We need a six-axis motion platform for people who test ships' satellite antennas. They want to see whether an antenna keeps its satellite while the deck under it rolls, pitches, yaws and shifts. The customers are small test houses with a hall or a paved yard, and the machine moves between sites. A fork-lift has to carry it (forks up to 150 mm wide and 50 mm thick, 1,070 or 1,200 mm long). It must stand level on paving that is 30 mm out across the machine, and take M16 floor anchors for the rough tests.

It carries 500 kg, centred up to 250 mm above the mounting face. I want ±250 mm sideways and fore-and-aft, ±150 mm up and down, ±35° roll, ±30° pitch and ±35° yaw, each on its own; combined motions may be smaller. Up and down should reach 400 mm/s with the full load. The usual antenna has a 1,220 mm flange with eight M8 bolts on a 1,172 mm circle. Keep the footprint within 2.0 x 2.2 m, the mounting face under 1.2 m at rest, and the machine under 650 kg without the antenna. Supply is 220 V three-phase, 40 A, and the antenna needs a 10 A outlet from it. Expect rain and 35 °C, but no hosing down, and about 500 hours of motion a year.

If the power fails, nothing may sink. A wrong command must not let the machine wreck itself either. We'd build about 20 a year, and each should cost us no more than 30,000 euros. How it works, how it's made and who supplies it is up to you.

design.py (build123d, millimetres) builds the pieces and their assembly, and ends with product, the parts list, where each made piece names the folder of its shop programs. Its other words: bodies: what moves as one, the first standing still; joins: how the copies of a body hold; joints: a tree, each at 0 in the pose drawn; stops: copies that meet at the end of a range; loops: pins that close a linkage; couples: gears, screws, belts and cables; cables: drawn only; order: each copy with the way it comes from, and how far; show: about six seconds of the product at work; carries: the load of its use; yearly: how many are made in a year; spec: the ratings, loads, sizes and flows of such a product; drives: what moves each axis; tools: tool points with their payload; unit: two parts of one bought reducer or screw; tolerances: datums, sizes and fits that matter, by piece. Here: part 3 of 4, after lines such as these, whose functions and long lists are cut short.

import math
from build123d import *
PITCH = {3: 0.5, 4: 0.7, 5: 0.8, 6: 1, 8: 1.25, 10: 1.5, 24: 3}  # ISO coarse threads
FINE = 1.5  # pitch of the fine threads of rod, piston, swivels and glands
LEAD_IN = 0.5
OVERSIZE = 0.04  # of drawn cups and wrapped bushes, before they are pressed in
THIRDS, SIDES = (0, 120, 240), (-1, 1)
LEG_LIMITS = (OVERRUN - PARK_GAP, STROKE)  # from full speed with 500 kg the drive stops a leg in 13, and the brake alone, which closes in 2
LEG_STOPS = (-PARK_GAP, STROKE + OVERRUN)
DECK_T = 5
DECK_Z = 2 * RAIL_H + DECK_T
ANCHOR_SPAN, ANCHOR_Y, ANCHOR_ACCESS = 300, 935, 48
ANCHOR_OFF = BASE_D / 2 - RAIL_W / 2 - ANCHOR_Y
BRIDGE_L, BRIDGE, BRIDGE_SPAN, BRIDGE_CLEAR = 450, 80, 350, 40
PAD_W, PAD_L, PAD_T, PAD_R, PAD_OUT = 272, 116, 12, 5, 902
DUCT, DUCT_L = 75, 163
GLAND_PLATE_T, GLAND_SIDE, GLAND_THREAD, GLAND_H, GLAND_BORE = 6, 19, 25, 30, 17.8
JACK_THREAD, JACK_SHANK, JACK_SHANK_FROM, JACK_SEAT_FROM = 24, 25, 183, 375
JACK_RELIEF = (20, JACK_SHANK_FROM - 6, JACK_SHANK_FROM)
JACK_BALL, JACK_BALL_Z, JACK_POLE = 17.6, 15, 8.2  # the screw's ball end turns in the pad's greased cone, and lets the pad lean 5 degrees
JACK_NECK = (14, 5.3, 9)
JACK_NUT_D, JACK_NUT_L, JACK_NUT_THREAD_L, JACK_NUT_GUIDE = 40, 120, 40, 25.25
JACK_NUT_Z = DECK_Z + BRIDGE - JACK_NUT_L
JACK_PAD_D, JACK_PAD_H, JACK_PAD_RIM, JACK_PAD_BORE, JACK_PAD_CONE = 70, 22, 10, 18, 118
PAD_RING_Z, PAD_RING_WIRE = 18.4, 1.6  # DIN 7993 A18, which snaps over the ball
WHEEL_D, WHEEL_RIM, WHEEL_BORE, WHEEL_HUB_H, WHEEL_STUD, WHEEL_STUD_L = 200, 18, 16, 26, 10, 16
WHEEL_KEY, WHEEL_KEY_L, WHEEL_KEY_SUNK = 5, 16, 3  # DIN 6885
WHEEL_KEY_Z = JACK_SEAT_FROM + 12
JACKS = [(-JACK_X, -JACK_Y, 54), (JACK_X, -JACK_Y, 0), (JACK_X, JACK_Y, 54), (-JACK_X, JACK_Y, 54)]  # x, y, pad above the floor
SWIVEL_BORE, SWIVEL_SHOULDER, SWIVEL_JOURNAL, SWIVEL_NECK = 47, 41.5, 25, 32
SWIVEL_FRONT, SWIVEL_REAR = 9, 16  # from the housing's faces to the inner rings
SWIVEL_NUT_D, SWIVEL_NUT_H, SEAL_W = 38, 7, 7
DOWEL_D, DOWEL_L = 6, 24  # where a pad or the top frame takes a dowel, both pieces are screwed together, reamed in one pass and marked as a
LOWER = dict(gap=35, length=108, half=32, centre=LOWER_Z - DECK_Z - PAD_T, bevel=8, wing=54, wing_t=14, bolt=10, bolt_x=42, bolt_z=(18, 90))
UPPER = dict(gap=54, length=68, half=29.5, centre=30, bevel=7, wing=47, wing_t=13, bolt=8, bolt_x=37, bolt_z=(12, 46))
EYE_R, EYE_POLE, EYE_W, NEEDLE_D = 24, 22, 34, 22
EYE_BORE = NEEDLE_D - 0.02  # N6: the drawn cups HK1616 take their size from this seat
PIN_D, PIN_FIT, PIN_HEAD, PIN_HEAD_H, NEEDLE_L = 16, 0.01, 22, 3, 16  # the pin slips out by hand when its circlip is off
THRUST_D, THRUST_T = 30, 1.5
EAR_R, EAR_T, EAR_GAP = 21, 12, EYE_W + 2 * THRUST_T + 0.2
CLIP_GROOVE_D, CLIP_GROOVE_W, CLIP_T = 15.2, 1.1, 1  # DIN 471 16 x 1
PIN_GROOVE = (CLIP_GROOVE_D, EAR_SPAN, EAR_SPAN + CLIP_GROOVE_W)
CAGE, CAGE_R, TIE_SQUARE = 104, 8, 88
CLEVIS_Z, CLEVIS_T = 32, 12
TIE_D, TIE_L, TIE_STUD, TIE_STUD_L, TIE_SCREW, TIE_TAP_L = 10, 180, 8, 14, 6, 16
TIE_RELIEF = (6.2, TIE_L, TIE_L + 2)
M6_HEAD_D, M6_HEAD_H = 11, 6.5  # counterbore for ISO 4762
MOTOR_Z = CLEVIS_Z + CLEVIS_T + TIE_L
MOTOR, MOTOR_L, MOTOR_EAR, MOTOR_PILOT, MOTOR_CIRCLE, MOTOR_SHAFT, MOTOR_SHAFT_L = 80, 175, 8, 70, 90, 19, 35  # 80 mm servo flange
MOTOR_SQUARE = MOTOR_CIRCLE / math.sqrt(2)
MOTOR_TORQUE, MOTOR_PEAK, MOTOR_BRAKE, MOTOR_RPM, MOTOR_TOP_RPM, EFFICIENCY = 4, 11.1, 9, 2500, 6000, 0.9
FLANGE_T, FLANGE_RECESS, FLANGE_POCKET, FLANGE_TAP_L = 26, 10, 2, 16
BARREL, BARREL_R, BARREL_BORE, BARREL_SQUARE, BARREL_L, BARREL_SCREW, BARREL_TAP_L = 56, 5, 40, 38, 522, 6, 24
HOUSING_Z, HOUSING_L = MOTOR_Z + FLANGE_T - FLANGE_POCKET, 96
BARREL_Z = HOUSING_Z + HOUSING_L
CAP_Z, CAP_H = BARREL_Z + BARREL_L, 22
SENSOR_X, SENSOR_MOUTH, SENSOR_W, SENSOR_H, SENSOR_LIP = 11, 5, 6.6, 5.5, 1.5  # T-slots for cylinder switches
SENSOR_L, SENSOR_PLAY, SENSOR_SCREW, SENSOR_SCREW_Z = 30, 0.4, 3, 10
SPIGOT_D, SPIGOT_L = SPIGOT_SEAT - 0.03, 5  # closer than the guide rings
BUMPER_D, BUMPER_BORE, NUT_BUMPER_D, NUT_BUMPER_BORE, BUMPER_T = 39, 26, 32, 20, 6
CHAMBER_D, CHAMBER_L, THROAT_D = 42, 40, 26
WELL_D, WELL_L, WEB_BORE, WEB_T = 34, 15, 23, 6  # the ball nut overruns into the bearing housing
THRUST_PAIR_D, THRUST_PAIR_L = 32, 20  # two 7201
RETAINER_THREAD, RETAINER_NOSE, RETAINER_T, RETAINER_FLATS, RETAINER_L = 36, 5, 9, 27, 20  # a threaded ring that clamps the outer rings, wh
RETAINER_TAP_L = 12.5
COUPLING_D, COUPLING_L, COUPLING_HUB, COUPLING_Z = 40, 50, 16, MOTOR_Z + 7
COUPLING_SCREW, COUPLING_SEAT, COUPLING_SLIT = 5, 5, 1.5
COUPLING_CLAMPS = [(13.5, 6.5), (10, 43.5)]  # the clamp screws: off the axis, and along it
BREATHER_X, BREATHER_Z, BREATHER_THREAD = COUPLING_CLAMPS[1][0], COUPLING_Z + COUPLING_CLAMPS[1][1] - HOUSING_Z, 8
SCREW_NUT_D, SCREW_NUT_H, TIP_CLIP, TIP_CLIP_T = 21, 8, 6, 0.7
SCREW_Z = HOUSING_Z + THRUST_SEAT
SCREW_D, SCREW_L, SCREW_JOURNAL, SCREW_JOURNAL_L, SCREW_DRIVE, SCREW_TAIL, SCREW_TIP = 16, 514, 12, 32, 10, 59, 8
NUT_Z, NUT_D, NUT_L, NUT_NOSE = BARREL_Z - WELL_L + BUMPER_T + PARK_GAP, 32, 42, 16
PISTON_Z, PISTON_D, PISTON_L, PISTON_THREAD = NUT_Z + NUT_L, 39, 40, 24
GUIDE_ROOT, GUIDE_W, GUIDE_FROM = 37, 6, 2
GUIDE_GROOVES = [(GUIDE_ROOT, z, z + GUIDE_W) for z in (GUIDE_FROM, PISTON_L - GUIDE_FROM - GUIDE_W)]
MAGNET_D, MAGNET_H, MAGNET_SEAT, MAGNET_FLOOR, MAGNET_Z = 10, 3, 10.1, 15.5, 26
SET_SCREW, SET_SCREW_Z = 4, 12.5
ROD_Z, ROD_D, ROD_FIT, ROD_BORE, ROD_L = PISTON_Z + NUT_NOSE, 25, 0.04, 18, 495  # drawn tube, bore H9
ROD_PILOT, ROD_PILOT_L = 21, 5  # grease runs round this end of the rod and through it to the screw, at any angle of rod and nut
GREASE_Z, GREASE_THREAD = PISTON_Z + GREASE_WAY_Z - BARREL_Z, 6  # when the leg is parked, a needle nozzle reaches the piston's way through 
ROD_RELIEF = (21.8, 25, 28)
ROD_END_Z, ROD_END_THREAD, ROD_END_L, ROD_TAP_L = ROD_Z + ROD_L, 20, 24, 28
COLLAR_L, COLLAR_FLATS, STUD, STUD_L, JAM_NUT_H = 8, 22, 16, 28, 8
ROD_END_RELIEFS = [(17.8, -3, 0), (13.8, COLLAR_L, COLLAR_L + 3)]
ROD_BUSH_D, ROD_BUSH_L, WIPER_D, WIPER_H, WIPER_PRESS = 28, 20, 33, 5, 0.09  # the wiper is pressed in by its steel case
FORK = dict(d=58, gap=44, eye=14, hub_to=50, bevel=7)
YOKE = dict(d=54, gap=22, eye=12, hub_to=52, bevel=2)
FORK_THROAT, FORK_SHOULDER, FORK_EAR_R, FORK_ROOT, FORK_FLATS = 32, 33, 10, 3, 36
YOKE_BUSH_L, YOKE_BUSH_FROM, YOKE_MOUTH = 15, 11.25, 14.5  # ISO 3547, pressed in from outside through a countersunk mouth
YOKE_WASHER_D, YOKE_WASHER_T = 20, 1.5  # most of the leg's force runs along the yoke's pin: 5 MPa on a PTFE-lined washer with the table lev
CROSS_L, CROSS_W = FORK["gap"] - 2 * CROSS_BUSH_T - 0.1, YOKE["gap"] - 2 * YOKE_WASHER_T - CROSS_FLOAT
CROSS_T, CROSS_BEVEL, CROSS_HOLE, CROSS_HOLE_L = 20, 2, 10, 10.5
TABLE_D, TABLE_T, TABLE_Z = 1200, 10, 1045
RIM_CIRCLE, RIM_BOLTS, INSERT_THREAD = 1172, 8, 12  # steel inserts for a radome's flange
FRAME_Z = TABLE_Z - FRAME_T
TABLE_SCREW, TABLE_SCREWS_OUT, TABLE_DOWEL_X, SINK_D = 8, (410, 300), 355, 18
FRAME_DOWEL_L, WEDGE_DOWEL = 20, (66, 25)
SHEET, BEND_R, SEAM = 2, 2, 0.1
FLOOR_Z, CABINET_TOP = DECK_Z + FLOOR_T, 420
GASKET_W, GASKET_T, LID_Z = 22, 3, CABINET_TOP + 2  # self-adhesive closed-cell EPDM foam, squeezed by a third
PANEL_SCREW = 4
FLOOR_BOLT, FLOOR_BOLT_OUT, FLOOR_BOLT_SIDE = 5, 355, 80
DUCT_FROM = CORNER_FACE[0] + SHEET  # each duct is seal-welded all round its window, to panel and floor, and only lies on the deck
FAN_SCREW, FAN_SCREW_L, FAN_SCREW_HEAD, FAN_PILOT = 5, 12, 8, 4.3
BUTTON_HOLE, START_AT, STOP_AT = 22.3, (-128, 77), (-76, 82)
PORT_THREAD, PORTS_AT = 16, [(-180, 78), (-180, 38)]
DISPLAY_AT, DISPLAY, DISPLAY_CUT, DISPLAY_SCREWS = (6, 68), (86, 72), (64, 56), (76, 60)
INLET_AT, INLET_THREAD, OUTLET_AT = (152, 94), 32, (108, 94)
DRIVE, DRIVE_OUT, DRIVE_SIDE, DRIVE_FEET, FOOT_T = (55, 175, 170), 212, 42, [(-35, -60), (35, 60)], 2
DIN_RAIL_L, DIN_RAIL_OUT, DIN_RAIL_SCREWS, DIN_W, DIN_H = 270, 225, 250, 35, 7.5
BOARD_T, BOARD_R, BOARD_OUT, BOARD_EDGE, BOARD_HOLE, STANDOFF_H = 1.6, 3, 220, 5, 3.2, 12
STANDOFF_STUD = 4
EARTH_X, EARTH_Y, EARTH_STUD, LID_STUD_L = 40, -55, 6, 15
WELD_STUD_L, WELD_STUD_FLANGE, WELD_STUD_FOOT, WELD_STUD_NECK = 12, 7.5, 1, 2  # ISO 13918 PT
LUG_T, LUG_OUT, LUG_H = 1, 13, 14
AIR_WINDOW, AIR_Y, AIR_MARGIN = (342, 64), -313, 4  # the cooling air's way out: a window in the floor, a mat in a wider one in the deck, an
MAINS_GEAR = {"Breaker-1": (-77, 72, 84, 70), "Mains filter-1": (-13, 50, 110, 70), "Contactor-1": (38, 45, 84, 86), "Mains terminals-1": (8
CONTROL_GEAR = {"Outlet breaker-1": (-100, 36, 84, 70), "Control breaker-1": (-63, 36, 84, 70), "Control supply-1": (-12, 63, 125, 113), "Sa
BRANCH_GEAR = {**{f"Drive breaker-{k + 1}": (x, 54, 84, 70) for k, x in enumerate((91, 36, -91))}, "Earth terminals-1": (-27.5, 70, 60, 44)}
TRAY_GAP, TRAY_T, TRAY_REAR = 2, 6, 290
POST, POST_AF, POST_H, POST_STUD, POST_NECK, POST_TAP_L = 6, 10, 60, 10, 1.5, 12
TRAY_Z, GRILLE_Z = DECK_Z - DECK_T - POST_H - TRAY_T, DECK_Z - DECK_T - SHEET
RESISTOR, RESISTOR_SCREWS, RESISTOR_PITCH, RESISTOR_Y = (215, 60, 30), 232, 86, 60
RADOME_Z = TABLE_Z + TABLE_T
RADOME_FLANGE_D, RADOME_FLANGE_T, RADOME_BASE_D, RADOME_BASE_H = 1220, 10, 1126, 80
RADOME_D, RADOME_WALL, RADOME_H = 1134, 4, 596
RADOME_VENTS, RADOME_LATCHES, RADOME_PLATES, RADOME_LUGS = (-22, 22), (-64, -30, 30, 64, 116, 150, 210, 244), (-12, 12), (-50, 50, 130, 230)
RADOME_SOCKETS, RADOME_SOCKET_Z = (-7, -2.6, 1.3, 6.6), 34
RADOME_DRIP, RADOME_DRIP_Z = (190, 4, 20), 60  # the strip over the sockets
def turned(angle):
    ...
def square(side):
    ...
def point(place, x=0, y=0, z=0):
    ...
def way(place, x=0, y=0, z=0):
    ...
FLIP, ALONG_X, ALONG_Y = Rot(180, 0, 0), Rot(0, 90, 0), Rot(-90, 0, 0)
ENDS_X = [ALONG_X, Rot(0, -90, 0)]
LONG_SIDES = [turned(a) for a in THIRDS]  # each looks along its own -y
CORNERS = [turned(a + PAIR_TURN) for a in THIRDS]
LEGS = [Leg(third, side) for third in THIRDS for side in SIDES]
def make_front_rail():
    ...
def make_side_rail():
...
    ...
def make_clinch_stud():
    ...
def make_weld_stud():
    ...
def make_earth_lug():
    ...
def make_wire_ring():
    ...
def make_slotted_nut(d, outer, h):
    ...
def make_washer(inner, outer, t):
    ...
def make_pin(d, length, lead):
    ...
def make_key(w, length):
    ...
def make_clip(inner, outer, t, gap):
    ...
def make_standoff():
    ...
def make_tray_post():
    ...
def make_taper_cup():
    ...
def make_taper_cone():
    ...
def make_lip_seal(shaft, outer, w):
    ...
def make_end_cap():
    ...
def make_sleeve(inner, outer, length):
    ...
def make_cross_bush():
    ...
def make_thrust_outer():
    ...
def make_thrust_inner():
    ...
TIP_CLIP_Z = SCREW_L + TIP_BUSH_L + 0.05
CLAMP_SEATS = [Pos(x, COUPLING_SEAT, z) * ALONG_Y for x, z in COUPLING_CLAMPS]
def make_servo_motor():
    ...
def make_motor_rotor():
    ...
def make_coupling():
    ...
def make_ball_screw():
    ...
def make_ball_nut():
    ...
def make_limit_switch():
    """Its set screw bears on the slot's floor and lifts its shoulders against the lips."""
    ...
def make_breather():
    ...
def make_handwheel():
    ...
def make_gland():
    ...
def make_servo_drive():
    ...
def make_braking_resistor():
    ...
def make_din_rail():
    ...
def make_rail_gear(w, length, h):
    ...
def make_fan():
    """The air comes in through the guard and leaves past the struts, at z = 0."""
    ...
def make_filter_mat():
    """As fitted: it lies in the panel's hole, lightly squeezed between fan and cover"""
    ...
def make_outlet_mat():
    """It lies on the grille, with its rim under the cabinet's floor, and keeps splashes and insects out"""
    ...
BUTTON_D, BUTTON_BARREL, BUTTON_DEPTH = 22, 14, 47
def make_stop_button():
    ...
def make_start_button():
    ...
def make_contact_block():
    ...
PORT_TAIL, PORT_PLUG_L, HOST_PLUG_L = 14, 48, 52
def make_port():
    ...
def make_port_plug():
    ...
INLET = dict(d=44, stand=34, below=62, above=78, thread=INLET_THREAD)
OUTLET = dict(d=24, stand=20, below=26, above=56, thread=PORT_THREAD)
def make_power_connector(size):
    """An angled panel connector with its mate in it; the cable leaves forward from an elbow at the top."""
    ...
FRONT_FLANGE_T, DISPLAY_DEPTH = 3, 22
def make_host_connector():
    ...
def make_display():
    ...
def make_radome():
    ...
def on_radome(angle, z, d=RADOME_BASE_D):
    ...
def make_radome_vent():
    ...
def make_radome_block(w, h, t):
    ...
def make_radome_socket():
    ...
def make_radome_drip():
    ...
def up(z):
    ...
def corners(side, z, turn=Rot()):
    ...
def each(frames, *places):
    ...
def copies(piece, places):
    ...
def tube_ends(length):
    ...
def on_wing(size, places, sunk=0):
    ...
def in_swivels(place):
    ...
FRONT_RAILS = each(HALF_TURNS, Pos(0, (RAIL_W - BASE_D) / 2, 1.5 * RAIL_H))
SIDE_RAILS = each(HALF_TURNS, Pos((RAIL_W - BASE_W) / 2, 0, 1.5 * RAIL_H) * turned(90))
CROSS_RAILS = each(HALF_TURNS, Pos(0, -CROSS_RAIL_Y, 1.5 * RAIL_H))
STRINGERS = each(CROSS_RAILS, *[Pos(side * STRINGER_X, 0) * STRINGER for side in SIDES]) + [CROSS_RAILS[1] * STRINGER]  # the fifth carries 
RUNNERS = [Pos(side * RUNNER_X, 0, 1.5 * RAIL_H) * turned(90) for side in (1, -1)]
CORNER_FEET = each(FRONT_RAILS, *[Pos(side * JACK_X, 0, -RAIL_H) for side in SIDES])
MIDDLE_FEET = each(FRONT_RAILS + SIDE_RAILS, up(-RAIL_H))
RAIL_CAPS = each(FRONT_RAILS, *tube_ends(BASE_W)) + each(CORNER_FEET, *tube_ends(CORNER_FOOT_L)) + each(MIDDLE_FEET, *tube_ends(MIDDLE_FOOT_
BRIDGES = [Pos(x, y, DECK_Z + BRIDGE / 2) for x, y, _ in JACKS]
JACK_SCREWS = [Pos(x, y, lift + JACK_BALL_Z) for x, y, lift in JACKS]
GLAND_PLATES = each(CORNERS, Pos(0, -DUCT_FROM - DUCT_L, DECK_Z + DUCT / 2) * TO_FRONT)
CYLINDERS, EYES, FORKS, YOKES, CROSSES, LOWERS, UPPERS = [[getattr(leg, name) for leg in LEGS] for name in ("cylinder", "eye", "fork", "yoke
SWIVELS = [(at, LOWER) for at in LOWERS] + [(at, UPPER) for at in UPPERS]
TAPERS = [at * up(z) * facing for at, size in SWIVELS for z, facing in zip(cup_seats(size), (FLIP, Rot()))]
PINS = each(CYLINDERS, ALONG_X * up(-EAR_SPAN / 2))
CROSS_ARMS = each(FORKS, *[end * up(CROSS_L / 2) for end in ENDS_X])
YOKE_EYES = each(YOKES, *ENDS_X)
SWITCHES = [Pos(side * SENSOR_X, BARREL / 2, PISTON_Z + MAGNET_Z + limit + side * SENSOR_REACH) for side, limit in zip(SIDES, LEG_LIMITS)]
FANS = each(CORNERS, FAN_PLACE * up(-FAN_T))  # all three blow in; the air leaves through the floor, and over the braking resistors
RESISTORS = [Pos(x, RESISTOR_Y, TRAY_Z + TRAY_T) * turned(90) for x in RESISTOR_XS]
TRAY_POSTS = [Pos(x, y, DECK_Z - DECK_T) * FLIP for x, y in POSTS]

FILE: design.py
MATS = each(CORNERS, FAN_PLACE)
CLINCHED = [[*each([at], *EAR_HOLES, *LID_HOLES), *(FRONT_HOLES if k == 0 else [])] for k, at in enumerate(LONG_SIDES)] + [each([at], *holes) for holes in ([CORNER_LID_HOLE], BAFFLE_HOLES) for at in CORNERS]
LID_STUD = up(LID_Z + SHEET) * FLIP
EARTHS = [*each(WELD_STUDS, up(WELD_STUD_FOOT)), LID_STUD * up(SHEET)]  # on the cabinet, the deck and the lid, each on bare metal
GEAR_ROWS = (MAINS_GEAR, CONTROL_GEAR, BRANCH_GEAR)
GEAR = {copy: (rail * Pos(x, 0), *size) for rail, row in zip(DIN_PLACES, GEAR_ROWS) for copy, (x, *size) in row.items()}
PANEL_NUTS = {d: make_hex_nut(d, across, 4) for d, across in ((PORT_THREAD, 20), (INLET_THREAD, 38))}


def rail_gear(name):
    units = [unit for copy, unit in GEAR.items() if copy.startswith(name + "-")]
    return copies(make_rail_gear(*units[0][1:]), [at for at, *_ in units])


if __name__ == "__main__":
    assembly = Compound(children=[
        *copies(make_front_rail(), FRONT_RAILS),  # Front rail
        *copies(make_side_rail(), SIDE_RAILS),  # Side rail
        *copies(make_cross_rail(), CROSS_RAILS),  # Cross rail
        *copies(make_stringer(), STRINGERS),  # Stringer
        *copies(make_fork_runner(), RUNNERS),  # Fork runner
        *copies(make_corner_foot(), CORNER_FEET),  # Corner foot
        *copies(make_anchor_sleeve(), each(CORNER_FEET, *[Pos(side * ANCHOR_SPAN / 2, ANCHOR_OFF) for side in SIDES])),  # Anchor sleeve
        *copies(make_middle_foot(), MIDDLE_FEET),  # Middle foot
        *copies(make_rail_cap(), RAIL_CAPS),  # Rail cap
        *copies(make_deck_half(), [up(DECK_Z - DECK_T), up(DECK_Z) * Rot(0, 180, 0)]),  # Deck half

        *copies(make_jack_bridge(), BRIDGES),  # Jack bridge
        *copies(make_jack_plate(), [Pos(x, y, DECK_Z) for x, y, _ in JACKS]),  # Jack plate
        *copies(make_bridge_cap(), each(BRIDGES, *tube_ends(BRIDGE_L))),  # Bridge cap
        *copies(make_jack_nut(), [Pos(x, y, JACK_NUT_Z) for x, y, _ in JACKS]),  # Jack nut
        *copies(make_joint_pad(), each(CORNERS, Pos(0, -PAD_OUT, DECK_Z))),  # Joint pad
        *copies(make_duct(), each(CORNERS, Pos(0, -DUCT_FROM - DUCT_L / 2, DECK_Z + DUCT / 2) * turned(90))),  # Duct
        *copies(make_gland_plate(), GLAND_PLATES),  # Gland plate
        *copies(make_gland(), each(GLAND_PLATES, *[Pos(side * GLAND_SIDE, 0, GLAND_PLATE_T) * turned(90) for side in SIDES]) + DECK_GLANDS),  # Gland

        *copies(make_jack_screw(), JACK_SCREWS),  # Jack screw
        *copies(make_jack_pad(), each(JACK_SCREWS, up(-JACK_BALL_Z))),  # Jack pad
        *copies(make_wire_ring(), each(JACK_SCREWS, up(PAD_RING_Z - JACK_BALL_Z))),  # Pad circlip
        *copies(make_key(WHEEL_KEY, WHEEL_KEY_L), each(JACK_SCREWS, Pos(WHEEL_BORE / 2 - WHEEL_KEY_SUNK, 0, WHEEL_KEY_Z) * ALONG_X)),  # Wheel key
        *copies(make_handwheel(), each(JACK_SCREWS, up(JACK_SEAT_FROM))),  # Handwheel
        *copies(make_washer(10.5, 20, 2), each(JACK_SCREWS, up(JACK_SEAT_FROM + WHEEL_HUB_H))),  # Wheel washer
        *copies(make_nyloc_nut(WHEEL_STUD, 16, 8.4, 11.4), each(JACK_SCREWS, up(JACK_SEAT_FROM + WHEEL_HUB_H + 2))),  # Wheel nut

        *copies(make_lower_housing(), LOWERS),  # Lower housing
        *copies(make_upper_housing(), UPPERS),  # Upper housing
        *copies(make_taper_cup(), TAPERS),  # Taper cup
        *copies(make_taper_cone(), TAPERS),  # Taper cone
        *copies(make_lip_seal(SWIVEL_NECK, SWIVEL_BORE, SEAL_W), in_swivels(lambda size: up(LEAD_IN))),  # Swivel seal
        *copies(make_slotted_nut(SWIVEL_JOURNAL, SWIVEL_NUT_D, SWIVEL_NUT_H), in_swivels(lambda size: up(size["length"] - SWIVEL_REAR))),  # Swivel nut
        *copies(make_end_cap(), in_swivels(lambda size: up(size["length"] - SEAL_W))),  # Swivel cap
        *copies(make_cap_screw(LOWER["bolt"], 25), each(LOWERS, *on_wing(LOWER, bolt_places(LOWER)))),  # Lower bolt
        *copies(make_cap_screw(UPPER["bolt"], 25), each(UPPERS, *on_wing(UPPER, bolt_places(UPPER)))),  # Upper bolt
        *copies(make_pin(DOWEL_D, DOWEL_L, 0.6), [at * place for at, size in SWIVELS for place in on_wing(size, dowel_places(size), DOWEL_L)]),  # Dowel

        *copies(make_eye_shaft(), EYES),  # Eye shaft
        *copies(make_sleeve(PIN_D + 0.04, EYE_BORE + OVERSIZE, NEEDLE_L), each(EYES, *[end * up(EYE_W / 2 - LEAD_IN - NEEDLE_L) for end in ENDS_X])),  # Needle bearing
        *copies(make_washer(PIN_D + 0.1, THRUST_D, THRUST_T), each(CYLINDERS, *[end * up(EAR_GAP / 2 - THRUST_T) for end in ENDS_X])),  # Thrust washer
        *copies(make_clevis_pin(), PINS),  # Clevis pin
        *copies(make_clip(CLIP_GROOVE_D, 20.5, CLIP_T, 3.3), each(PINS, up(PIN_GROOVE[1]))),  # Pin circlip
        *copies(make_clevis_plate(), CYLINDERS),  # Clevis plate
        *copies(make_cap_screw(TIE_SCREW, 16), each(CYLINDERS, *corners(TIE_SQUARE, CLEVIS_Z + M6_HEAD_H, FLIP))),  # Tie screw
        *copies(make_tie_rod(), each(CYLINDERS, *corners(TIE_SQUARE, CLEVIS_Z + CLEVIS_T))),  # Tie rod
        *copies(make_servo_motor(), each(CYLINDERS, up(MOTOR_Z))),  # Servo motor
        *copies(make_motor_rotor(), each(CYLINDERS, up(MOTOR_Z))),  # Motor rotor
        *copies(make_cap_screw(BARREL_SCREW, 20), each(CYLINDERS, *corners(MOTOR_SQUARE, MOTOR_Z - MOTOR_EAR, FLIP))),  # Motor screw
        *copies(make_motor_flange(), each(CYLINDERS, up(MOTOR_Z))),  # Motor flange
        *copies(make_cap_screw(BARREL_SCREW, 130), each(CYLINDERS, *corners(BARREL_SQUARE, MOTOR_Z + FLANGE_RECESS, FLIP))),  # Barrel screw
        *copies(make_coupling(), each(CYLINDERS, up(COUPLING_Z))),  # Coupling
        *copies(make_cap_screw(COUPLING_SCREW, 16), each(each(CYLINDERS, up(COUPLING_Z)), *CLAMP_SEATS)),  # Coupling screw
        *copies(make_bearing_housing(), each(CYLINDERS, up(HOUSING_Z))),  # Bearing housing
        *copies(make_breather(), each(CYLINDERS, Pos(BREATHER_X, BARREL / 2, HOUSING_Z + BREATHER_Z) * ALONG_Y * turned(90))),  # Breather
        *copies(make_thrust_outer(), each(CYLINDERS, up(SCREW_Z - THRUST_PAIR_L))),  # Thrust outer ring
        *copies(make_thrust_inner(), each(CYLINDERS, up(SCREW_Z - THRUST_PAIR_L))),  # Thrust inner ring
        *copies(make_slotted_nut(SCREW_JOURNAL, SCREW_NUT_D, SCREW_NUT_H), each(CYLINDERS, up(SCREW_Z - THRUST_PAIR_L) * FLIP)),  # Screw lock nut
        *copies(make_retainer(), each(CYLINDERS, up(SCREW_Z - THRUST_PAIR_L) * FLIP)),  # Retainer
        *copies(make_nut_bumper(), each(CYLINDERS, up(BARREL_Z - WELL_L))),  # Nut bumper
        *copies(make_bumper(), each(CYLINDERS, up(CAP_Z - SPIGOT_L - BUMPER_T))),  # Bumper
        *copies(make_ball_screw(), each(CYLINDERS, up(SCREW_Z))),  # Ball screw
        *copies(make_ball_nut(), each(CYLINDERS, up(NUT_Z))),  # Ball nut
        *copies(make_tip_bush(), each(CYLINDERS, up(SCREW_Z + SCREW_L))),  # Tip bush
        *copies(make_clip(TIP_CLIP, 12, TIP_CLIP_T, 5.3), each(CYLINDERS, up(SCREW_Z + TIP_CLIP_Z))),  # Tip clip
        *copies(make_piston(), each(CYLINDERS, up(PISTON_Z))),  # Piston
        *copies(make_set_screw(SET_SCREW, 6), each(CYLINDERS, Pos(0, PISTON_THREAD / 2 + 6, PISTON_Z + SET_SCREW_Z) * ALONG_Y)),  # Piston screw
        *copies(make_clip(GUIDE_ROOT, BARREL_BORE - 0.06, GUIDE_W - 0.1, 1), each(CYLINDERS, *[up(PISTON_Z + z + 0.05) for _, z, _ in GUIDE_GROOVES])),  # Guide ring
        *copies(make_guide_key(), each(each(CYLINDERS, up(PISTON_Z)), *KEY_SEATS)),  # Guide key
        *copies(make_pin(MAGNET_D, MAGNET_H, 0.2), each(CYLINDERS, Pos(0, MAGNET_FLOOR, PISTON_Z + MAGNET_Z) * ALONG_Y)),  # Magnet
        *copies(make_barrel(), each(CYLINDERS, up(BARREL_Z))),  # Barrel
        *copies(make_limit_switch(), each(CYLINDERS, *SWITCHES)),  # Limit switch
        *copies(make_set_screw(SENSOR_SCREW, 5), each(each(CYLINDERS, *SWITCHES), Pos(0, 5 - SENSOR_H, SENSOR_SCREW_Z) * ALONG_Y)),  # Switch screw
        *copies(make_button_screw(GREASE_THREAD, 6), each(CYLINDERS, Pos(0, BARREL / 2, BARREL_Z + GREASE_Z) * ALONG_Y)),  # Grease plug
        *copies(make_front_cap(), each(CYLINDERS, up(CAP_Z))),  # Front cap
        *copies(make_cap_screw(BARREL_SCREW, 35), each(CYLINDERS, *corners(BARREL_SQUARE, CAP_Z + CAP_H - M6_HEAD_H))),  # Cap screw
        *copies(make_sleeve(ROD_D, ROD_BUSH_D + OVERSIZE, ROD_BUSH_L), each(CYLINDERS, up(CAP_Z + CAP_H - WIPER_H - ROD_BUSH_L))),  # Rod bush
        *copies(make_lip_seal(ROD_D - ROD_FIT, WIPER_D + WIPER_PRESS, WIPER_H), each(CYLINDERS, up(CAP_Z + CAP_H - WIPER_H))),  # Wiper
        *copies(make_rod(), each(CYLINDERS, up(ROD_Z))),  # Rod
        *copies(make_rod_end(), each(CYLINDERS, up(ROD_END_Z))),  # Rod end
        *copies(make_hex_nut(STUD, 24, JAM_NUT_H), each(FORKS, up(FORK["hub_to"]))),  # Jam nut
        *copies(make_rod_fork(), FORKS),  # Rod fork
        *copies(make_yoke(), YOKES),  # Yoke
        *copies(make_cross_bush(), each(CROSS_ARMS, up((FORK["gap"] - CROSS_L) / 2) * FLIP)),  # Cross bush
        *copies(make_cross_block(), CROSSES),  # Cross block
        *copies(make_cross_pin(), CROSS_ARMS),  # Cross pin
        *copies(make_washer(CROSS_HOLE + 0.1, YOKE_WASHER_D, YOKE_WASHER_T), each(YOKE_EYES, up(YOKE["gap"] / 2 - YOKE_WASHER_T))),  # Yoke washer
        *copies(make_yoke_pin(), each(YOKES, ALONG_X)),  # Yoke pin
        *copies(make_sleeve(CROSS_HOLE, YOKE["eye"] + OVERSIZE, YOKE_BUSH_L), each(YOKE_EYES, up(YOKE_BUSH_FROM))),  # Yoke bush

        *copies(make_wedge(), each(LONG_SIDES, WEDGE_ORIGIN)),  # Wedge
        up(FRAME_Z) * make_top_frame(),  # Top frame-1
        up(TABLE_Z) * make_table(),  # Table-1
        *copies(make_sunk_screw(TABLE_SCREW, 25, 2.24 * TABLE_SCREW, 5), [up(TABLE_Z) * Pos(p) for p in FRAME_SCREWS]),  # Wedge screw
        *copies(make_sunk_screw(TABLE_SCREW, 20, 2.24 * TABLE_SCREW, 5), [up(RADOME_Z) * Pos(p) for p in TABLE_SCREWS]),  # Table screw
        *copies(make_pin(DOWEL_D, FRAME_DOWEL_L, 0.6), [up(top - FRAME_DOWEL_L - 0.5) * Pos(p) for top, places in ((TABLE_Z, FRAME_DOWELS), (RADOME_Z, TABLE_DOWELS)) for p in places]),  # Frame dowel
        *copies(make_sleeve(TABLE_SCREW, INSERT_THREAD, TABLE_T), [up(TABLE_Z) * Pos(p) for p in RIM_HOLES]),  # Table insert

        up(DECK_Z) * make_cabinet_floor(),  # Cabinet floor-1
        *copies(make_front_panel(), LONG_SIDES[:1]),  # Front panel
        *copies(make_side_panel(), LONG_SIDES[1:]),  # Side panel
        *copies(make_corner_panel(), CORNERS),  # Corner panel
        *copies(make_gutter(), CORNERS),  # Gutter
        *copies(make_baffle(), CORNERS),  # Baffle
        *copies(make_button_screw(PANEL_SCREW, 8), each(each(CORNERS, *BAFFLE_HOLES), up(SHEET))),  # Baffle screw
        *copies(make_corner_cover(), CORNERS),  # Corner cover
        up(CABINET_TOP) * make_lid_gasket(),  # Lid gasket-1
        up(LID_Z) * make_lid(),  # Lid-1
        *copies(make_clinch_nut(), each(sum(CLINCHED, []), up(-SHEET) * FLIP)),  # Clinch nut
        *copies(make_cap_screw(FLOOR_BOLT, 10), [up(FLOOR_Z) * Pos(p) for p in FLOOR_BOLTS]),  # Floor bolt
        *copies(make_button_screw(PANEL_SCREW, 8), each(each(LONG_SIDES, *EAR_HOLES), up(SHEET))),  # Cover screw
        *copies(make_button_screw(PANEL_SCREW, 10), [up(LID_Z + SHEET) * Pos(p) for p in LID_SCREWS]),  # Lid screw
        *copies(make_fan(), FANS),  # Fan
        *copies(make_sunk_screw(FAN_SCREW, FAN_SCREW_L, FAN_SCREW_HEAD, 2.5), each(CORNERS, *FAN_HOLES)),  # Fan screw
        *copies(make_filter_mat(), MATS),  # Filter mat
        Pos(0, AIR_Y, DECK_Z - DECK_T) * make_outlet_mat(),  # Outlet mat-1
        Pos(0, AIR_Y, GRILLE_Z) * make_outlet_grille(),  # Outlet grille-1
        *copies(make_button_screw(PANEL_SCREW, 6), [Pos(x, y, GRILLE_Z) * FLIP for x, y in GRILLE_HOLES]),  # Grille screw
        *copies(make_servo_drive(), DRIVE_PLACES),  # Servo drive
        *copies(make_button_screw(PANEL_SCREW, 6), each(DRIVE_PLACES, *[Pos(*p, FOOT_T) for p in DRIVE_FEET])),  # Drive screw
        *copies(make_tray_post(), TRAY_POSTS),  # Tray post
        up(TRAY_Z) * make_resistor_tray(),  # Resistor tray-1
        *copies(make_button_screw(POST, 16), each(TRAY_POSTS, up(POST_H + TRAY_T))),  # Tray screw
        *copies(make_braking_resistor(), RESISTORS),  # Braking resistor
        *copies(make_button_screw(PANEL_SCREW, 8), each(RESISTORS, *[Pos(side * RESISTOR_SCREWS / 2, 0, FOOT_T) for side in SIDES])),  # Resistor screw
        *copies(make_din_rail(), DIN_PLACES),  # DIN rail
        *copies(make_button_screw(PANEL_SCREW, 5), each(DIN_PLACES, *[Pos(side * DIN_RAIL_SCREWS / 2, 0, 1) for side in SIDES])),  # Rail screw
        *rail_gear("Mains filter"),  # Mains filter
        *rail_gear("Breaker"),  # Breaker
        *rail_gear("Contactor"),  # Contactor
        *rail_gear("Mains terminals"),  # Mains terminals
        *rail_gear("Outlet breaker"),  # Outlet breaker
        *rail_gear("Control supply"),  # Control supply
        *rail_gear("Safety relay"),  # Safety relay
        *rail_gear("Control terminals"),  # Control terminals
        *rail_gear("Control breaker"),  # Control breaker
        *rail_gear("Drive breaker"),  # Drive breaker
        *rail_gear("Earth terminals"),  # Earth terminals
        *copies(make_earth_lug(), EARTHS),  # Earth lug
        *copies(make_weld_stud(), WELD_STUDS),  # Weld stud
        LID_STUD * make_clinch_stud(),  # Earth stud-1
        *copies(make_nyloc_nut(EARTH_STUD, 10, 5.2, 7), each(EARTHS, up(LUG_T))),  # Earth nut
        *copies(make_standoff(), STANDOFF_HOLES),  # Standoff
        BOARD_PLACE * make_controller_board(),  # Controller board-1
        GUARD_PLACE * make_guard_board(),  # Guard board-1
        *copies(make_button_screw(3, 6), each(STANDOFF_HOLES, up(STANDOFF_H + BOARD_T))),  # Board screw
        on_panel(STOP_AT) * make_stop_button(),  # Stop button-1
        on_panel(STOP_AT) * make_contact_block(),  # Stop contacts-1
        on_panel(START_AT) * make_start_button(),  # Start button-1
        on_panel(START_AT) * make_contact_block(),  # Start contacts-1
        *copies(make_port(), map(on_panel, PORTS_AT)),  # Port
        on_panel(PORTS_AT[0]) * make_port_plug(),  # Port plug-1
        on_panel(INLET_AT) * make_power_connector(INLET),  # Mains inlet-1
        on_panel(OUTLET_AT) * make_power_connector(OUTLET),  # Payload outlet-1
        on_panel(INLET_AT) * up(-SHEET) * FLIP * PANEL_NUTS[INLET_THREAD],  # Inlet nut-1
        *copies(PANEL_NUTS[PORT_THREAD], each(map(on_panel, [*PORTS_AT, OUTLET_AT]), up(-SHEET) * FLIP)),  # Port nut
        on_panel(DISPLAY_AT) * make_display(),  # Display-1
        HOST_PLACE * make_host_connector(),  # Host connector-1
        *copies(make_button_screw(PANEL_SCREW, 8), each(FRONT_HOLES, up(FRONT_FLANGE_T))),  # Front screw

        up(RADOME_Z) * make_radome(),  # Radome-1
        *copies(make_cap_screw(TABLE_SCREW, 20), [up(RADOME_Z + RADOME_FLANGE_T) * Pos(p) for p in RIM_HOLES]),  # Payload bolt
        *copies(make_radome_vent(), [on_radome(a, 46) for a in RADOME_VENTS]),  # Radome vent
        *copies(make_radome_block(22, 46, 14), [on_radome(a, 42) for a in RADOME_LATCHES]),  # Radome latch
        *copies(make_radome_block(24, 26, 8), [on_radome(a, 100, RADOME_D) for a in RADOME_LATCHES]),  # Radome keeper
        *copies(make_radome_block(57, 42, 2), [on_radome(a, 35) for a in RADOME_PLATES]),  # Radome plate
        *copies(make_radome_socket(), [on_radome(a, RADOME_SOCKET_Z) for a in RADOME_SOCKETS]),  # Radome socket
        on_radome(0, RADOME_DRIP_Z) * make_radome_drip(),  # Radome drip-1
    ])


# ---------------------------------------------------------------- product

STEEL, SHEET_STEEL, C45, ALLOY, ALUMINIUM, STAINLESS, ACETAL = "mild steel S235", "steel DC01", "steel C45", "alloy steel 42CrMo4", "aluminium 6061-T6", "stainless steel 304", "acetal (POM)"
CASE_STEEL, PLATE_STEEL, EXTRUDED = "case-hardening steel 16MnCr5", "structural steel S355", "aluminium 6063-T6"  # the 42CrMo4 comes as quenched and tempered bar
HARD_STAINLESS = "stainless steel 420"  # comes as tempered bar too; the dry bearings of the cardan joints run on it, in the open
BLACK, BRIGHT, ANODISED, BLACKENED = "black paint", "chrome", "black anodised", "blackened steel"


def thread(male, d, pitch, start, end):
    start, end = [[0, 0, p] if isinstance(p, (int, float)) else list(p) for p in (start, end)]
    return {"male": male, "d": d, "pitch": pitch, "from": start, "to": end}


def made(name, material, finish, *threads, **more):
    return {name: {"folder": name.lower().replace(" ", "_"), "material": material, "finish": finish, **({"threads": list(threads)} if threads else {}), **more}}


def bought(name, what, material, finish, grams, *threads, **more):
    return {name: {"bought": what, "material": material, "finish": finish, "grams": grams, **({"threads": list(threads)} if threads else {}), **more}}


def standard(name, what, **more):
    return {name: {"bought": what, **more}}


def named(name, k, count=1):
    """The names of the k-th set of so many copies, counting from 0."""
    return [f"{name}-{k * count + n + 1}" for n in range(count)]


def one(name, k=0):
    return f"{name}-{k + 1}"


def xyz(v):
    return [round(c, 4) for c in v]


def put(copy, towards=None, travel=None, **more):
    return {"put": copy if isinstance(copy, list) else [copy], **({"from": xyz(towards), "travel": travel} if travel else {}), **more}


def put_each(names, places, travel):
    return [put(copy, way(at, z=1), travel) for copy, at in zip(names, places)]


def group(name, steps, towards, travel):
    return [{"group": name, "steps": steps}, put("@" + name, towards, travel)]


UP, DOWN, FORWARD = Vector(0, 0, 1), Vector(0, 0, -1), Vector(0, -1, 0)
SIX, FOUR, THREE = range(6), range(4), range(3)
MOTOR_NAME = f"AC servo motor 220 V 1 kW, {MOTOR_TORQUE} N m at {MOTOR_RPM} rpm, {MOTOR_PEAK} N m peak, {MOTOR_TOP_RPM} rpm at most, 80 flange, with 24 V brake {MOTOR_BRAKE} N m and absolute encoder"
SCREW_NAME = "ball screw 16 x 5 with round end-return nut 32 x 42, nose M24 x 1.5, C 13.5 kN, C0 27 kN, d x n 150000, ends machined"
TAPER_NAME, PAIR_NAME = "taper roller bearing 32005, 25 x 47 x 15", "angular contact ball bearing 7201, matched pair, 12 x 32 x 20"
STOP_NAME, START_NAME = "red mushroom stop switch for a 22 mm hole, latching, two opening contacts, 24 V 3 A", "green start switch for a 22 mm hole, one closing contact, with lamp 24 V"
ANTENNA = "satellite antenna in its radome, the article under test"
GEAR_NAMES = {"Mains filter": ("mains filter 3 x 250 V 50 A for DIN rail, leakage under 3 mA, with earth terminal", 1100), "Breaker": ("residual current circuit breaker with overload trip, 3 poles, 40 A, 30 mA type B", 480),
              "Contactor": ("contactor 3 poles 50 A AC-1, with mirror contact, coil 24 V", 530), "Mains terminals": ("terminal row 10 mm2", 180), "Outlet breaker": ("circuit breaker 2 poles, 10 A, curve C", 220),
              "Control breaker": ("circuit breaker 2 poles, 4 A, curve C", 220), "Drive breaker": ("circuit breaker 3 poles, 16 A, curve C, twin terminals", 330),
              "Earth terminals": ("earth terminal row 10 mm2, 14 spring clamps", 210), "Control supply": ("power supply 230 V to 24 V 10 A for DIN rail, with earth terminal", 1000),
              "Safety relay": ("safety relay 24 V, two channels, 2 NO at once and 4 NO delayed 0.5 s, 6 A", 320), "Control terminals": ("fused terminal row 2.5 mm2 for 24 V", 140)}

PIECES = {}

for entry in [
    *[made(name, STEEL, BLACK) for name in ("Front rail", "Side rail", "Cross rail", "Stringer", "Fork runner", "Corner foot", "Anchor sleeve", "Middle foot", "Rail cap", "Deck half", "Jack bridge", "Bridge cap",
                                            "Jack plate", "Joint pad", "Duct", "Gland plate")],
    made("Top frame", PLATE_STEEL, BLACK),
    made("Jack nut", STEEL, BLACK, thread(False, JACK_THREAD, PITCH[JACK_THREAD], 0, JACK_NUT_THREAD_L)),
    made("Jack screw", C45, BLACKENED, thread(True, JACK_THREAD, PITCH[JACK_THREAD], JACK_NECK[2], JACK_RELIEF[1])),
    made("Jack pad", C45, BLACKENED),
    *[made(name, C45, BRIGHT) for name in ("Lower housing", "Upper housing", "Clevis plate")],
    made("Eye shaft", ALLOY, BRIGHT), made("Cross block", HARD_STAINLESS, "stainless steel"), made("Yoke", ALLOY, BLACKENED), made("Yoke pin", HARD_STAINLESS, "ground steel"),
    made("Rod fork", ALLOY, BLACKENED, thread(False, STUD, FINE, FORK_THROAT, FORK["hub_to"])),
    made("Clevis pin", CASE_STEEL, "ground steel"), made("Cross pin", CASE_STEEL, "ground steel"),
    made("Tie rod", STAINLESS, "stainless steel", thread(True, TIE_STUD, PITCH[TIE_STUD], TIE_RELIEF[2], TIE_L + TIE_STUD_L)),
    made("Motor flange", ALUMINIUM, ANODISED, *[thread(False, TIE_STUD, PITCH[TIE_STUD], (x, y, 0), (x, y, FLANGE_TAP_L)) for x, y in square(TIE_SQUARE)]),
    made("Bearing housing", ALUMINIUM, ANODISED, thread(False, RETAINER_THREAD, FINE, CHAMBER_L, CHAMBER_L + RETAINER_TAP_L)),
    *[made(name, ALUMINIUM, ANODISED) for name in ("Front cap", "Wedge")],
    made("Retainer", C45, BLACKENED, thread(True, RETAINER_THREAD, FINE, RETAINER_NOSE, RETAINER_NOSE + RETAINER_T)), made("Barrel", EXTRUDED, "aluminium"),
    *[made(name, "rubber NBR", "black rubber") for name in ("Bumper", "Nut bumper")], made("Lid gasket", "foam", "black rubber"),
    made("Piston", ALUMINIUM, "aluminium", thread(False, PISTON_THREAD, FINE, 0, PISTON_L)),
    made("Guide key", ACETAL, "white plastic"), made("Tip bush", ACETAL, "white plastic"),
    made("Rod", STAINLESS, "stainless steel", thread(True, PISTON_THREAD, FINE, ROD_PILOT_L, ROD_RELIEF[1]), thread(False, ROD_END_THREAD, FINE, ROD_L, ROD_L - ROD_TAP_L)),
    made("Rod end", STAINLESS, "stainless steel", thread(True, ROD_END_THREAD, FINE, -ROD_END_L, ROD_END_RELIEFS[0][1]), thread(True, STUD, FINE, ROD_END_RELIEFS[1][2], COLLAR_L + STUD_L)),
    made("Table", ALUMINIUM, "aluminium"), made("Resistor tray", ALUMINIUM, "aluminium"), made("Cabinet floor", STEEL, BLACK),
    *[made(name, SHEET_STEEL, BLACK) for name in ("Front panel", "Side panel", "Corner panel", "Gutter", "Baffle", "Outlet grille", "Lid")],
    made("Corner cover", SHEET_STEEL, "light grey paint"), *[made(name, "FR4", "green plastic") for name in ("Controller board", "Guard board")],

    bought("Gland", "cable gland M25 x 1.5 with a four-hole insert, nylon, IP68", "PA6", "black plastic", 24, thread(True, GLAND_THREAD, FINE, 0, -9)),
    bought("Handwheel", "spoked handwheel 200, bore 16 with keyway, chromed", "cast iron", "chrome", 1500),
    bought("Wheel key", "parallel key DIN6885 A 5 x 5 x 16, steel C45", C45, "steel", 3),
    bought("Pin circlip", "shaft circlip DIN 471 16 x 1, groove 15.2 x 1.1", "spring steel", BLACKENED, 0.8, flexible=True),
    bought("Pad circlip", "round wire circlip DIN 7993 A18", "spring steel", BLACKENED, 0.8, flexible=True),
    bought("Taper cup", TAPER_NAME, "bearing steel 100Cr6", "ground steel", 36), bought("Taper cone", TAPER_NAME, "bearing steel 100Cr6", "ground steel", 74),
    bought("Swivel seal", "rotary shaft seal 32 x 47 x 7, type A, nbr", "rubber", "black rubber", 13),
    bought("Swivel nut", "slotted lock nut M25 x 1.5, 38 x 7, self-locking", "steel", BLACKENED, 28, thread(False, SWIVEL_JOURNAL, FINE, 0, SWIVEL_NUT_H)),
    bought("Swivel cap", "sealing end cap 47 x 7, nbr on steel", "rubber", "black rubber", 15),
    bought("Needle bearing", "drawn cup needle bearing HK1616-2RS, sealed, 16 x 22 x 16", "bearing steel 100Cr6", "steel", 16),
    bought("Thrust washer", "composite thrust washer 16 x 30 x 1.5", "steel", "bronze", 5),
    bought("Servo motor", MOTOR_NAME, "aluminium", "black paint", 3500), bought("Motor rotor", MOTOR_NAME, "steel", "steel", 1080),
    bought("Coupling", "bellows coupling 40 x 50 with clamping hubs, bores 19 with keyway and 10, 15 N m", "aluminium", "aluminium", 130,
           *[thread(False, COUPLING_SCREW, PITCH[COUPLING_SCREW], (x, -COUPLING_SLIT / 2, z), (x, -12, z)) for x, z in COUPLING_CLAMPS]),
    bought("Breather", "sintered breather plug M8 x 1", "brass", "brass", 6, thread(True, BREATHER_THREAD, 1, 0, -6)),
    bought("Thrust outer ring", PAIR_NAME, "bearing steel 100Cr6", "ground steel", 36), bought("Thrust inner ring", PAIR_NAME, "bearing steel 100Cr6", "ground steel", 36),
    bought("Screw lock nut", "slotted lock nut M12 x 1, 21 x 8, self-locking", "steel", BLACKENED, 12, thread(False, SCREW_JOURNAL, 1, 0, SCREW_NUT_H)),
    bought("Ball screw", SCREW_NAME, "hardened steel", "steel", 760, thread(True, SCREW_JOURNAL, 1, -SCREW_JOURNAL_L, 1 - THRUST_PAIR_L)),
    bought("Ball nut", SCREW_NAME, "hardened steel", "steel", 210, thread(True, PISTON_THREAD, FINE, NUT_L, NUT_L + NUT_NOSE)),
    bought("Guide ring", "slit guide ring 40 x 37 x 6, PTFE with bronze", "PTFE", "brown plastic", 3, flexible=True),
    bought("Limit switch", "magnetic cylinder switch 24 V PNP, NC, for a T-slot", "PA6", "black plastic", 4,
           thread(False, SENSOR_SCREW, PITCH[SENSOR_SCREW], (0, 0, SENSOR_SCREW_Z), (0, SENSOR_PLAY - SENSOR_H, SENSOR_SCREW_Z))),
    bought("Rod bush", "wrapped composite bush 25 x 28 x 20", "steel", "bronze", 19), bought("Wiper", "rod wiper 25 x 33 x 5, polyurethane lip in a steel case", "TPU", "black rubber", 5),
    bought("Cross bush", "flanged composite bush 12 x 14 x 7, flange 20", "steel", "zinc steel", 3), bought("Yoke bush", "wrapped composite bush 10 x 12 x 15", "steel", "zinc steel", 3.9),
    bought("Yoke washer", "composite thrust washer 10 x 20 x 1.5, PTFE-lined", "steel", "zinc steel", 2.7),
    bought("Fan", "axial fan 120 x 120 x 38, 24 V 7 W, 185 m3/h, IP55, with finger guard", "PBT-GF30", "black plastic", 290),
    bought("Fan screw", "countersunk thread-forming fan screw 5 x 12", "steel", "zinc steel", 1.6, thread(True, FAN_SCREW, -2, -SHEET, -FAN_SCREW_L)),
    bought("Filter mat", "water-repellent air filter mat 114 x 5, G3", "foam", "black rubber", 1),
    bought("Outlet mat", "water-repellent air filter mat 350 x 72 x 5, G2", "foam", "black rubber", 3),
    bought("Servo drive", "servo drive 3 x 220 V 1 kW, 4.2 A in, 9.4 A out, 26 A peak, isolated CANopen, 24 V logic, with safe torque off, brake output, encoder output and braking chopper", "aluminium", "dark grey plastic", 1300),
    bought("Braking resistor", "braking resistor 50 ohm 300 W in an aluminium case, IP65, with thermal switch", "aluminium", "aluminium", 650),
    bought("DIN rail", "top hat rail EN 60715 35 x 7.5, 270 long", "steel", "zinc steel", 95),
    *[bought(name, what, "PC", "light grey plastic", grams) for name, (what, grams) in GEAR_NAMES.items()],
    bought("Earth lug", "angled ring terminal M6, 10 mm2, for one earth wire", "copper", "zinc steel", 4),
    bought("Weld stud", "weld stud M6 x 12, ISO 13918 PT, steel 4.8, copper plated", STEEL, "copper plated steel", 2.29, thread(True, EARTH_STUD, PITCH[EARTH_STUD], WELD_STUD_NECK, WELD_STUD_L)),
    bought("Table insert", "key-locking threaded insert M8, outside M12 x 1.25, 10 long", "stainless steel", "stainless steel", 5,
           thread(False, TABLE_SCREW, PITCH[TABLE_SCREW], TABLE_T, 0), thread(True, INSERT_THREAD, PITCH[TABLE_SCREW], TABLE_T, 0)),
    bought("Standoff", "male-female hexagon standoff M3 x 12 + 4, 5.5 across flats, brass", "brass", "brass", 2.6, thread(True, 3, PITCH[3], 0, -STANDOFF_STUD), thread(False, 3, PITCH[3], STANDOFF_H, STANDOFF_H - 7)),
    bought("Tray post", "male-female hexagon standoff M6 x 60 + 10, 10 across flats, brass", "brass", "brass", 43.78,
           thread(True, POST, PITCH[POST], -POST_NECK, -POST_STUD), thread(False, POST, PITCH[POST], POST_H, POST_H - POST_TAP_L)),
    bought("Stop button", STOP_NAME, "PA6", "red plastic", 35, thread(True, BUTTON_D, FINE, 0, -BUTTON_BARREL)), bought("Stop contacts", STOP_NAME, "PA6", "black plastic", 30, thread(False, BUTTON_D, FINE, -SHEET, -BUTTON_BARREL - 1)),
    bought("Start button", START_NAME, "PA6", "green plastic", 18, thread(True, BUTTON_D, FINE, 0, -BUTTON_BARREL)), bought("Start contacts", START_NAME, "PA6", "black plastic", 30, thread(False, BUTTON_D, FINE, -SHEET, -BUTTON_BARREL - 1)),
    bought("Port", "circular connector M12, panel, front mount, 60 V 4 A", "brass", "black plastic", 20, thread(True, PORT_THREAD, FINE, 0, -PORT_TAIL), thread(False, 12, 1, 5, -4)),
    bought("Port plug", "circular cable plug M12, straight, 60 V 4 A", "PA6", "black plastic", 22, thread(True, 12, 1, 5, -3)),
    bought("Mains inlet", "angled mains inlet with its coupler, 3P + E, 250 V 50 A, IP67", "PA6", "red plastic", 260, thread(True, INLET_THREAD, FINE, 0, -PORT_TAIL)),
    bought("Payload outlet", "angled power socket with its plug, 2P + E, 250 V 10 A, IP67", "PA6", "red plastic", 60, thread(True, PORT_THREAD, FINE, 0, -PORT_TAIL)),
    bought("Inlet nut", "lock nut M32 x 1.5", "brass", "zinc steel", 15, thread(False, INLET_THREAD, FINE, 0, 4)), bought("Port nut", "lock nut M16 x 1.5", "brass", "zinc steel", 5, thread(False, PORT_THREAD, FINE, 0, 4)),
    bought("Display", "panel display 2.8 inch, 24 V 1 W, RS485", "ABS", "black plastic", 90),
    bought("Host connector", "square-flange circular connector with its plug, 12 pins, 60 V 5 A", "zinc", "zinc steel", 85),
    bought("Radome", ANTENNA, "glass fibre", "#3a4a38 paint", 58000, prop=True), bought("Radome vent", ANTENNA, "aluminium", "light grey paint", 50, prop=True),
    bought("Radome latch", ANTENNA, "steel", "zinc steel", 60, prop=True), bought("Radome keeper", ANTENNA, "steel", "zinc steel", 20, prop=True),
    bought("Radome plate", ANTENNA, "aluminium", "aluminium", 12, prop=True), bought("Radome socket", ANTENNA, "aluminium", "dark grey paint", 40, prop=True),
    bought("Radome drip", ANTENNA, "glass fibre", "#3a4a38 paint", 35, prop=True),

    # On the legs and the table, every screw, stud and rod thread is set with medium thread locker.
    *[standard(name, what) for name, what in {
        "Wheel washer": "ISO7089 M10", "Wheel nut": "ISO7040 M10", "Lower bolt": "ISO4762 M10x25", "Upper bolt": "ISO4762 M8x25", "Dowel": "ISO2338 6x24", "Tie screw": "ISO4762 M6x16",
        "Motor screw": "ISO4762 M6x20", "Barrel screw": "ISO4762 M6x130", "Cap screw": "ISO4762 M6x35", "Coupling screw": "ISO4762 M5x16", "Piston screw": "ISO4026 M4x6", "Tip clip": "DIN6799 6",
        "Magnet": "MAGNET 10x3", "Grease plug": "ISO7380 M6x6", "Jam nut": "ISO4035 M16x1.5", "Wedge screw": "ISO10642 M8x25", "Table screw": "ISO10642 M8x20", "Payload bolt": "ISO4762 M8x20", "Floor bolt": "ISO4762 M5x10",
        "Cover screw": "ISO7380 M4x8", "Baffle screw": "ISO7380 M4x8", "Grille screw": "ISO7380 M4x6", "Lid screw": "ISO7380 M4x10", "Front screw": "ISO7380 M4x8", "Clinch nut": "CLINCH M4", "Drive screw": "ISO7380 M4x6", "Rail screw": "ISO7380 M4x5",
        "Switch screw": "ISO4026 M3x5", "Frame dowel": "ISO2338 6x20", "Resistor screw": "ISO7380 M4x8", "Tray screw": "ISO7380 M6x16", "Earth stud": "STUD M6x15", "Earth nut": "ISO7040 M6", "Board screw": "ISO7380 M3x6"}.items()],
]:
    PIECES.update(entry)


def members(k, **counts):
    return [copy for name, count in counts.items() for copy in named(name.replace("_", " "), k, count)]


def swivel_fixed(s):
    return members(s, Taper_cup=2, Swivel_seal=1, Swivel_cap=1, Dowel=2)


def swivel_turning(s):
    return members(s, Taper_cone=2, Swivel_nut=1)


RADOME_FITTINGS = {"Radome vent": RADOME_VENTS, "Radome latch": RADOME_LATCHES, "Radome keeper": RADOME_LATCHES, "Radome plate": RADOME_PLATES, "Radome socket": RADOME_SOCKETS}
RADOME = ["Radome-1", "Radome drip-1", *[copy for name, angles in RADOME_FITTINGS.items() for copy in named(name, 0, len(angles))]]
TABLE_PINS = named("Frame dowel", 0, len(FRAME_DOWELS + TABLE_DOWELS))
BODIES = {"base": ["Deck half-1"],
          "table": [*members(0, Table=1, Top_frame=1, Wedge=3, Wedge_screw=12, Table_screw=12, Table_insert=RIM_BOLTS, Upper_housing=6, Upper_bolt=24, Payload_bolt=RIM_BOLTS), *TABLE_PINS, *RADOME,
                    *[copy for k in SIX for copy in swivel_fixed(6 + k)]]}
JOINTS, LOOPS, JOINS = [], [], []
for k, leg in enumerate(LEGS):
    n, foot, head = k + 1, xyz(leg.foot), xyz(leg.head)
    BODIES.update({
        f"eye {n}": members(k, Eye_shaft=1, Needle_bearing=2) + swivel_turning(k),
        f"cylinder {n}": members(k, Barrel=1, Clevis_plate=1, Clevis_pin=1, Pin_circlip=1, Thrust_washer=2, Tie_screw=4, Tie_rod=4, Servo_motor=1, Motor_screw=4, Motor_flange=1, Barrel_screw=4, Bearing_housing=1,
                                 Breather=1, Thrust_outer_ring=1, Retainer=1, Nut_bumper=1, Bumper=1, Limit_switch=2, Switch_screw=2, Grease_plug=1, Front_cap=1, Cap_screw=4, Rod_bush=1, Wiper=1),
        f"screw {n}": members(k, Ball_screw=1, Motor_rotor=1, Coupling=1, Coupling_screw=2, Thrust_inner_ring=1, Screw_lock_nut=1, Tip_bush=1, Tip_clip=1),
        f"rod {n}": members(k, Rod=1, Ball_nut=1, Piston=1, Piston_screw=1, Guide_ring=2, Guide_key=2, Magnet=1, Rod_end=1, Jam_nut=1, Rod_fork=1, Cross_bush=2),
        f"cross {n}": members(k, Cross_block=1, Cross_pin=2, Yoke_pin=1),
        f"yoke {n}": members(k, Yoke=1, Yoke_washer=2, Yoke_bush=2) + swivel_turning(6 + k)})
    JOINTS += [
        {"name": f"lower swivel {n}", "type": "hinge", "on": "base", "moves": f"eye {n}", "at": foot, "axis": xyz(leg.inward)},
        {"name": f"lower pin {n}", "type": "hinge", "on": f"eye {n}", "moves": f"cylinder {n}", "at": foot, "axis": xyz(leg.pin)},
        {"name": f"leg {n}", "type": "slide", "on": f"cylinder {n}", "moves": f"rod {n}", "at": xyz(point(leg.cylinder, z=CAP_Z)), "axis": xyz(leg.along), "range": list(LEG_STOPS),
         "after": {f"leg {other + 1}": sum(LEG_LIMITS) / 2 for other in SIX if other != k}},
        {"name": f"motor {n}", "type": "hinge", "on": f"cylinder {n}", "moves": f"screw {n}", "at": xyz(point(leg.cylinder, z=SCREW_Z)), "axis": xyz(leg.along)},
        {"name": f"fork pin {n}", "type": "hinge", "on": f"rod {n}", "moves": f"cross {n}", "at": head, "axis": xyz(leg.fork_pin)},
        {"name": f"yoke pin {n}", "type": "hinge", "on": f"cross {n}", "moves": f"yoke {n}", "at": head, "axis": xyz(leg.yoke_pin)}]
    bearings = [{"at": xyz(point(leg.upper, z=z)), "axis": xyz(leg.swivel)} for z in (SWIVEL_FRONT + 2, UPPER["length"] - SWIVEL_REAR - 2)]
    if k:
        LOOPS += [{"between": [f"yoke {n}", "table"], **bearing} for bearing in bearings]
    else:
        JOINTS.append({"name": "upper swivel 1", "type": "hinge", "on": "yoke 1", "moves": "table", **bearings[0]})
    for s, housing, shaft in ((k, one("Lower housing", k), one("Eye shaft", k)), (6 + k, one("Upper housing", k), one("Yoke", k))):
        JOINS += [[copy, housing, "press"] for copy in members(s, Taper_cup=2, Swivel_seal=1, Swivel_cap=1, Dowel=2)]
        JOINS += [[copy, shaft, "press"] for copy in named("Taper cone", s, 2)]
    for copy, host, how in [*[(c, "Eye shaft", "press") for c in named("Needle bearing", k, 2)], (one("Pin circlip", k), "Clevis pin", "snap"),
                            (one("Nut bumper", k), "Bearing housing", "glue"), (one("Bumper", k), "Front cap", "glue"), (one("Rod bush", k), "Front cap", "press"), (one("Wiper", k), "Front cap", "press"),
                            *[(one("Coupling", k), shaft, "clamp") for shaft in ("Motor rotor", "Ball screw")], *[(c, "Piston", "snap") for c in named("Guide ring", k, 2)], (one("Magnet", k), "Piston", "glue"),
                            *[(c, "Clevis plate", "glue") for c in named("Thrust washer", k, 2)], *[(c, "Piston", "press") for c in named("Guide key", k, 2)], (one("Thrust inner ring", k), "Ball screw", "press"),
                            (one("Tip clip", k), "Ball screw", "snap"), *[(c, "Cross block", "press") for c in members(k, Cross_pin=2, Yoke_pin=1)],
                            *[(c, "Rod fork", "press") for c in named("Cross bush", k, 2)], *[(c, "Yoke", "press") for c in named("Yoke bush", k, 2)], *[(c, "Yoke", "glue") for c in named("Yoke washer", k, 2)]]:
        JOINS.append([copy, one(host, k), how])

JACK_TRAVEL = (JACK_NUT_Z + JACK_NUT_THREAD_L - JACK_BALL_Z - JACK_SHANK_FROM, JACK_NUT_Z - JACK_PAD_H)  # of the pad's underside above the feet
JACK_RANGES = [[(z - lift) * 360 / PITCH[JACK_THREAD] for z in JACK_TRAVEL] for _, _, lift in JACKS]
for k, (x, y, _) in enumerate(JACKS):
    BODIES[f"jack {k + 1}"] = members(k, Jack_screw=1, Jack_pad=1, Pad_circlip=1, Wheel_key=1, Handwheel=1, Wheel_washer=1, Wheel_nut=1)
    JOINTS.append({"name": f"jack {k + 1}", "type": "screw", "on": "base", "moves": f"jack {k + 1}", "at": [x, y, JACK_NUT_Z], "axis": [0, 0, 1], "pitch": PITCH[JACK_THREAD], "range": JACK_RANGES[k]})
    JOINS += [[one("Pad circlip", k), one(name, k), "snap"] for name in ("Jack pad", "Jack screw")]

RAILS = members(0, Front_rail=2, Side_rail=2)
CAPPED = members(0, Front_rail=2, Corner_foot=4, Middle_foot=4)
PANELS = members(0, Front_panel=1, Side_panel=2, Corner_panel=3)
DECKS, BAFFLES = named("Deck half", 0, 2), named("Baffle", 0, 3)
WELDS = [*[(one(name, a), one("Side rail", b)) for name in ("Front rail", "Cross rail") for a in range(2) for b in range(2)],
         *[(one("Stringer", k), one(name, k // 2)) for k in FOUR for name in ("Front rail", "Cross rail")], *[("Stringer-5", other) for other in ("Front rail-2", "Cross rail-2", *DECKS)],
         *[(one("Fork runner", a), other) for a in range(2) for other in (DECKS[a], *named("Cross rail", 0, 2))],
         *[(sleeve, one("Corner foot", k)) for k in FOUR for sleeve in named("Anchor sleeve", k, 2)], ("Weld stud-1", "Cabinet floor-1"), ("Weld stud-2", DECKS[0]),
         *[(one("Corner foot", k), RAILS[k // 2]) for k in FOUR], *zip(named("Middle foot", 0, 4), RAILS),
         *[(cap, tube) for k, tube in enumerate(CAPPED) for cap in named("Rail cap", k, 2)],
         DECKS, *[(deck, tube) for deck in DECKS for tube in members(0, Front_rail=2, Cross_rail=2)], *zip(DECKS, ("Side rail-2", "Side rail-1")),
         *[(one("Jack bridge", k), other) for k, (x, _, _) in enumerate(JACKS) for other in (DECKS[x < 0], one("Jack nut", k), *named("Bridge cap", k, 2))],
         *[(one("Jack plate", k), other) for k, (x, _, _) in enumerate(JACKS) for other in (DECKS[x < 0], one("Jack nut", k))], *[(one("Joint pad", k), DECKS[k == 2]) for k in THREE],
         *[(one("Duct", k), other) for k in THREE for other in (one("Corner panel", k), "Cabinet floor-1", one("Gland plate", k))], *[(one("Gutter", k), one("Corner panel", k)) for k in THREE],
         *[(panel, "Cabinet floor-1") for panel in PANELS], *[(one("Corner panel", k), PANELS[(k + n) % 3]) for k in THREE for n in range(2)]]
JOINS += [[*pair, "weld"] for pair in WELDS] + [[copy, one("DIN rail", k), "snap"] for k, row in enumerate(GEAR_ROWS) for copy in row]
CLINCH_NUTS = [[one("Clinch nut", sum(map(len, CLINCHED[:k])) + n) for n in range(len(holes))] for k, holes in enumerate(CLINCHED)]
JOINS += [[nut, panel, "press"] for nuts, panel in zip(CLINCH_NUTS, PANELS + BAFFLES) for nut in nuts] + [["Earth stud-1", "Lid-1", "press"], ["Lid gasket-1", "Lid-1", "glue"]] + [[pin, "Top frame-1", "press"] for pin in TABLE_PINS]
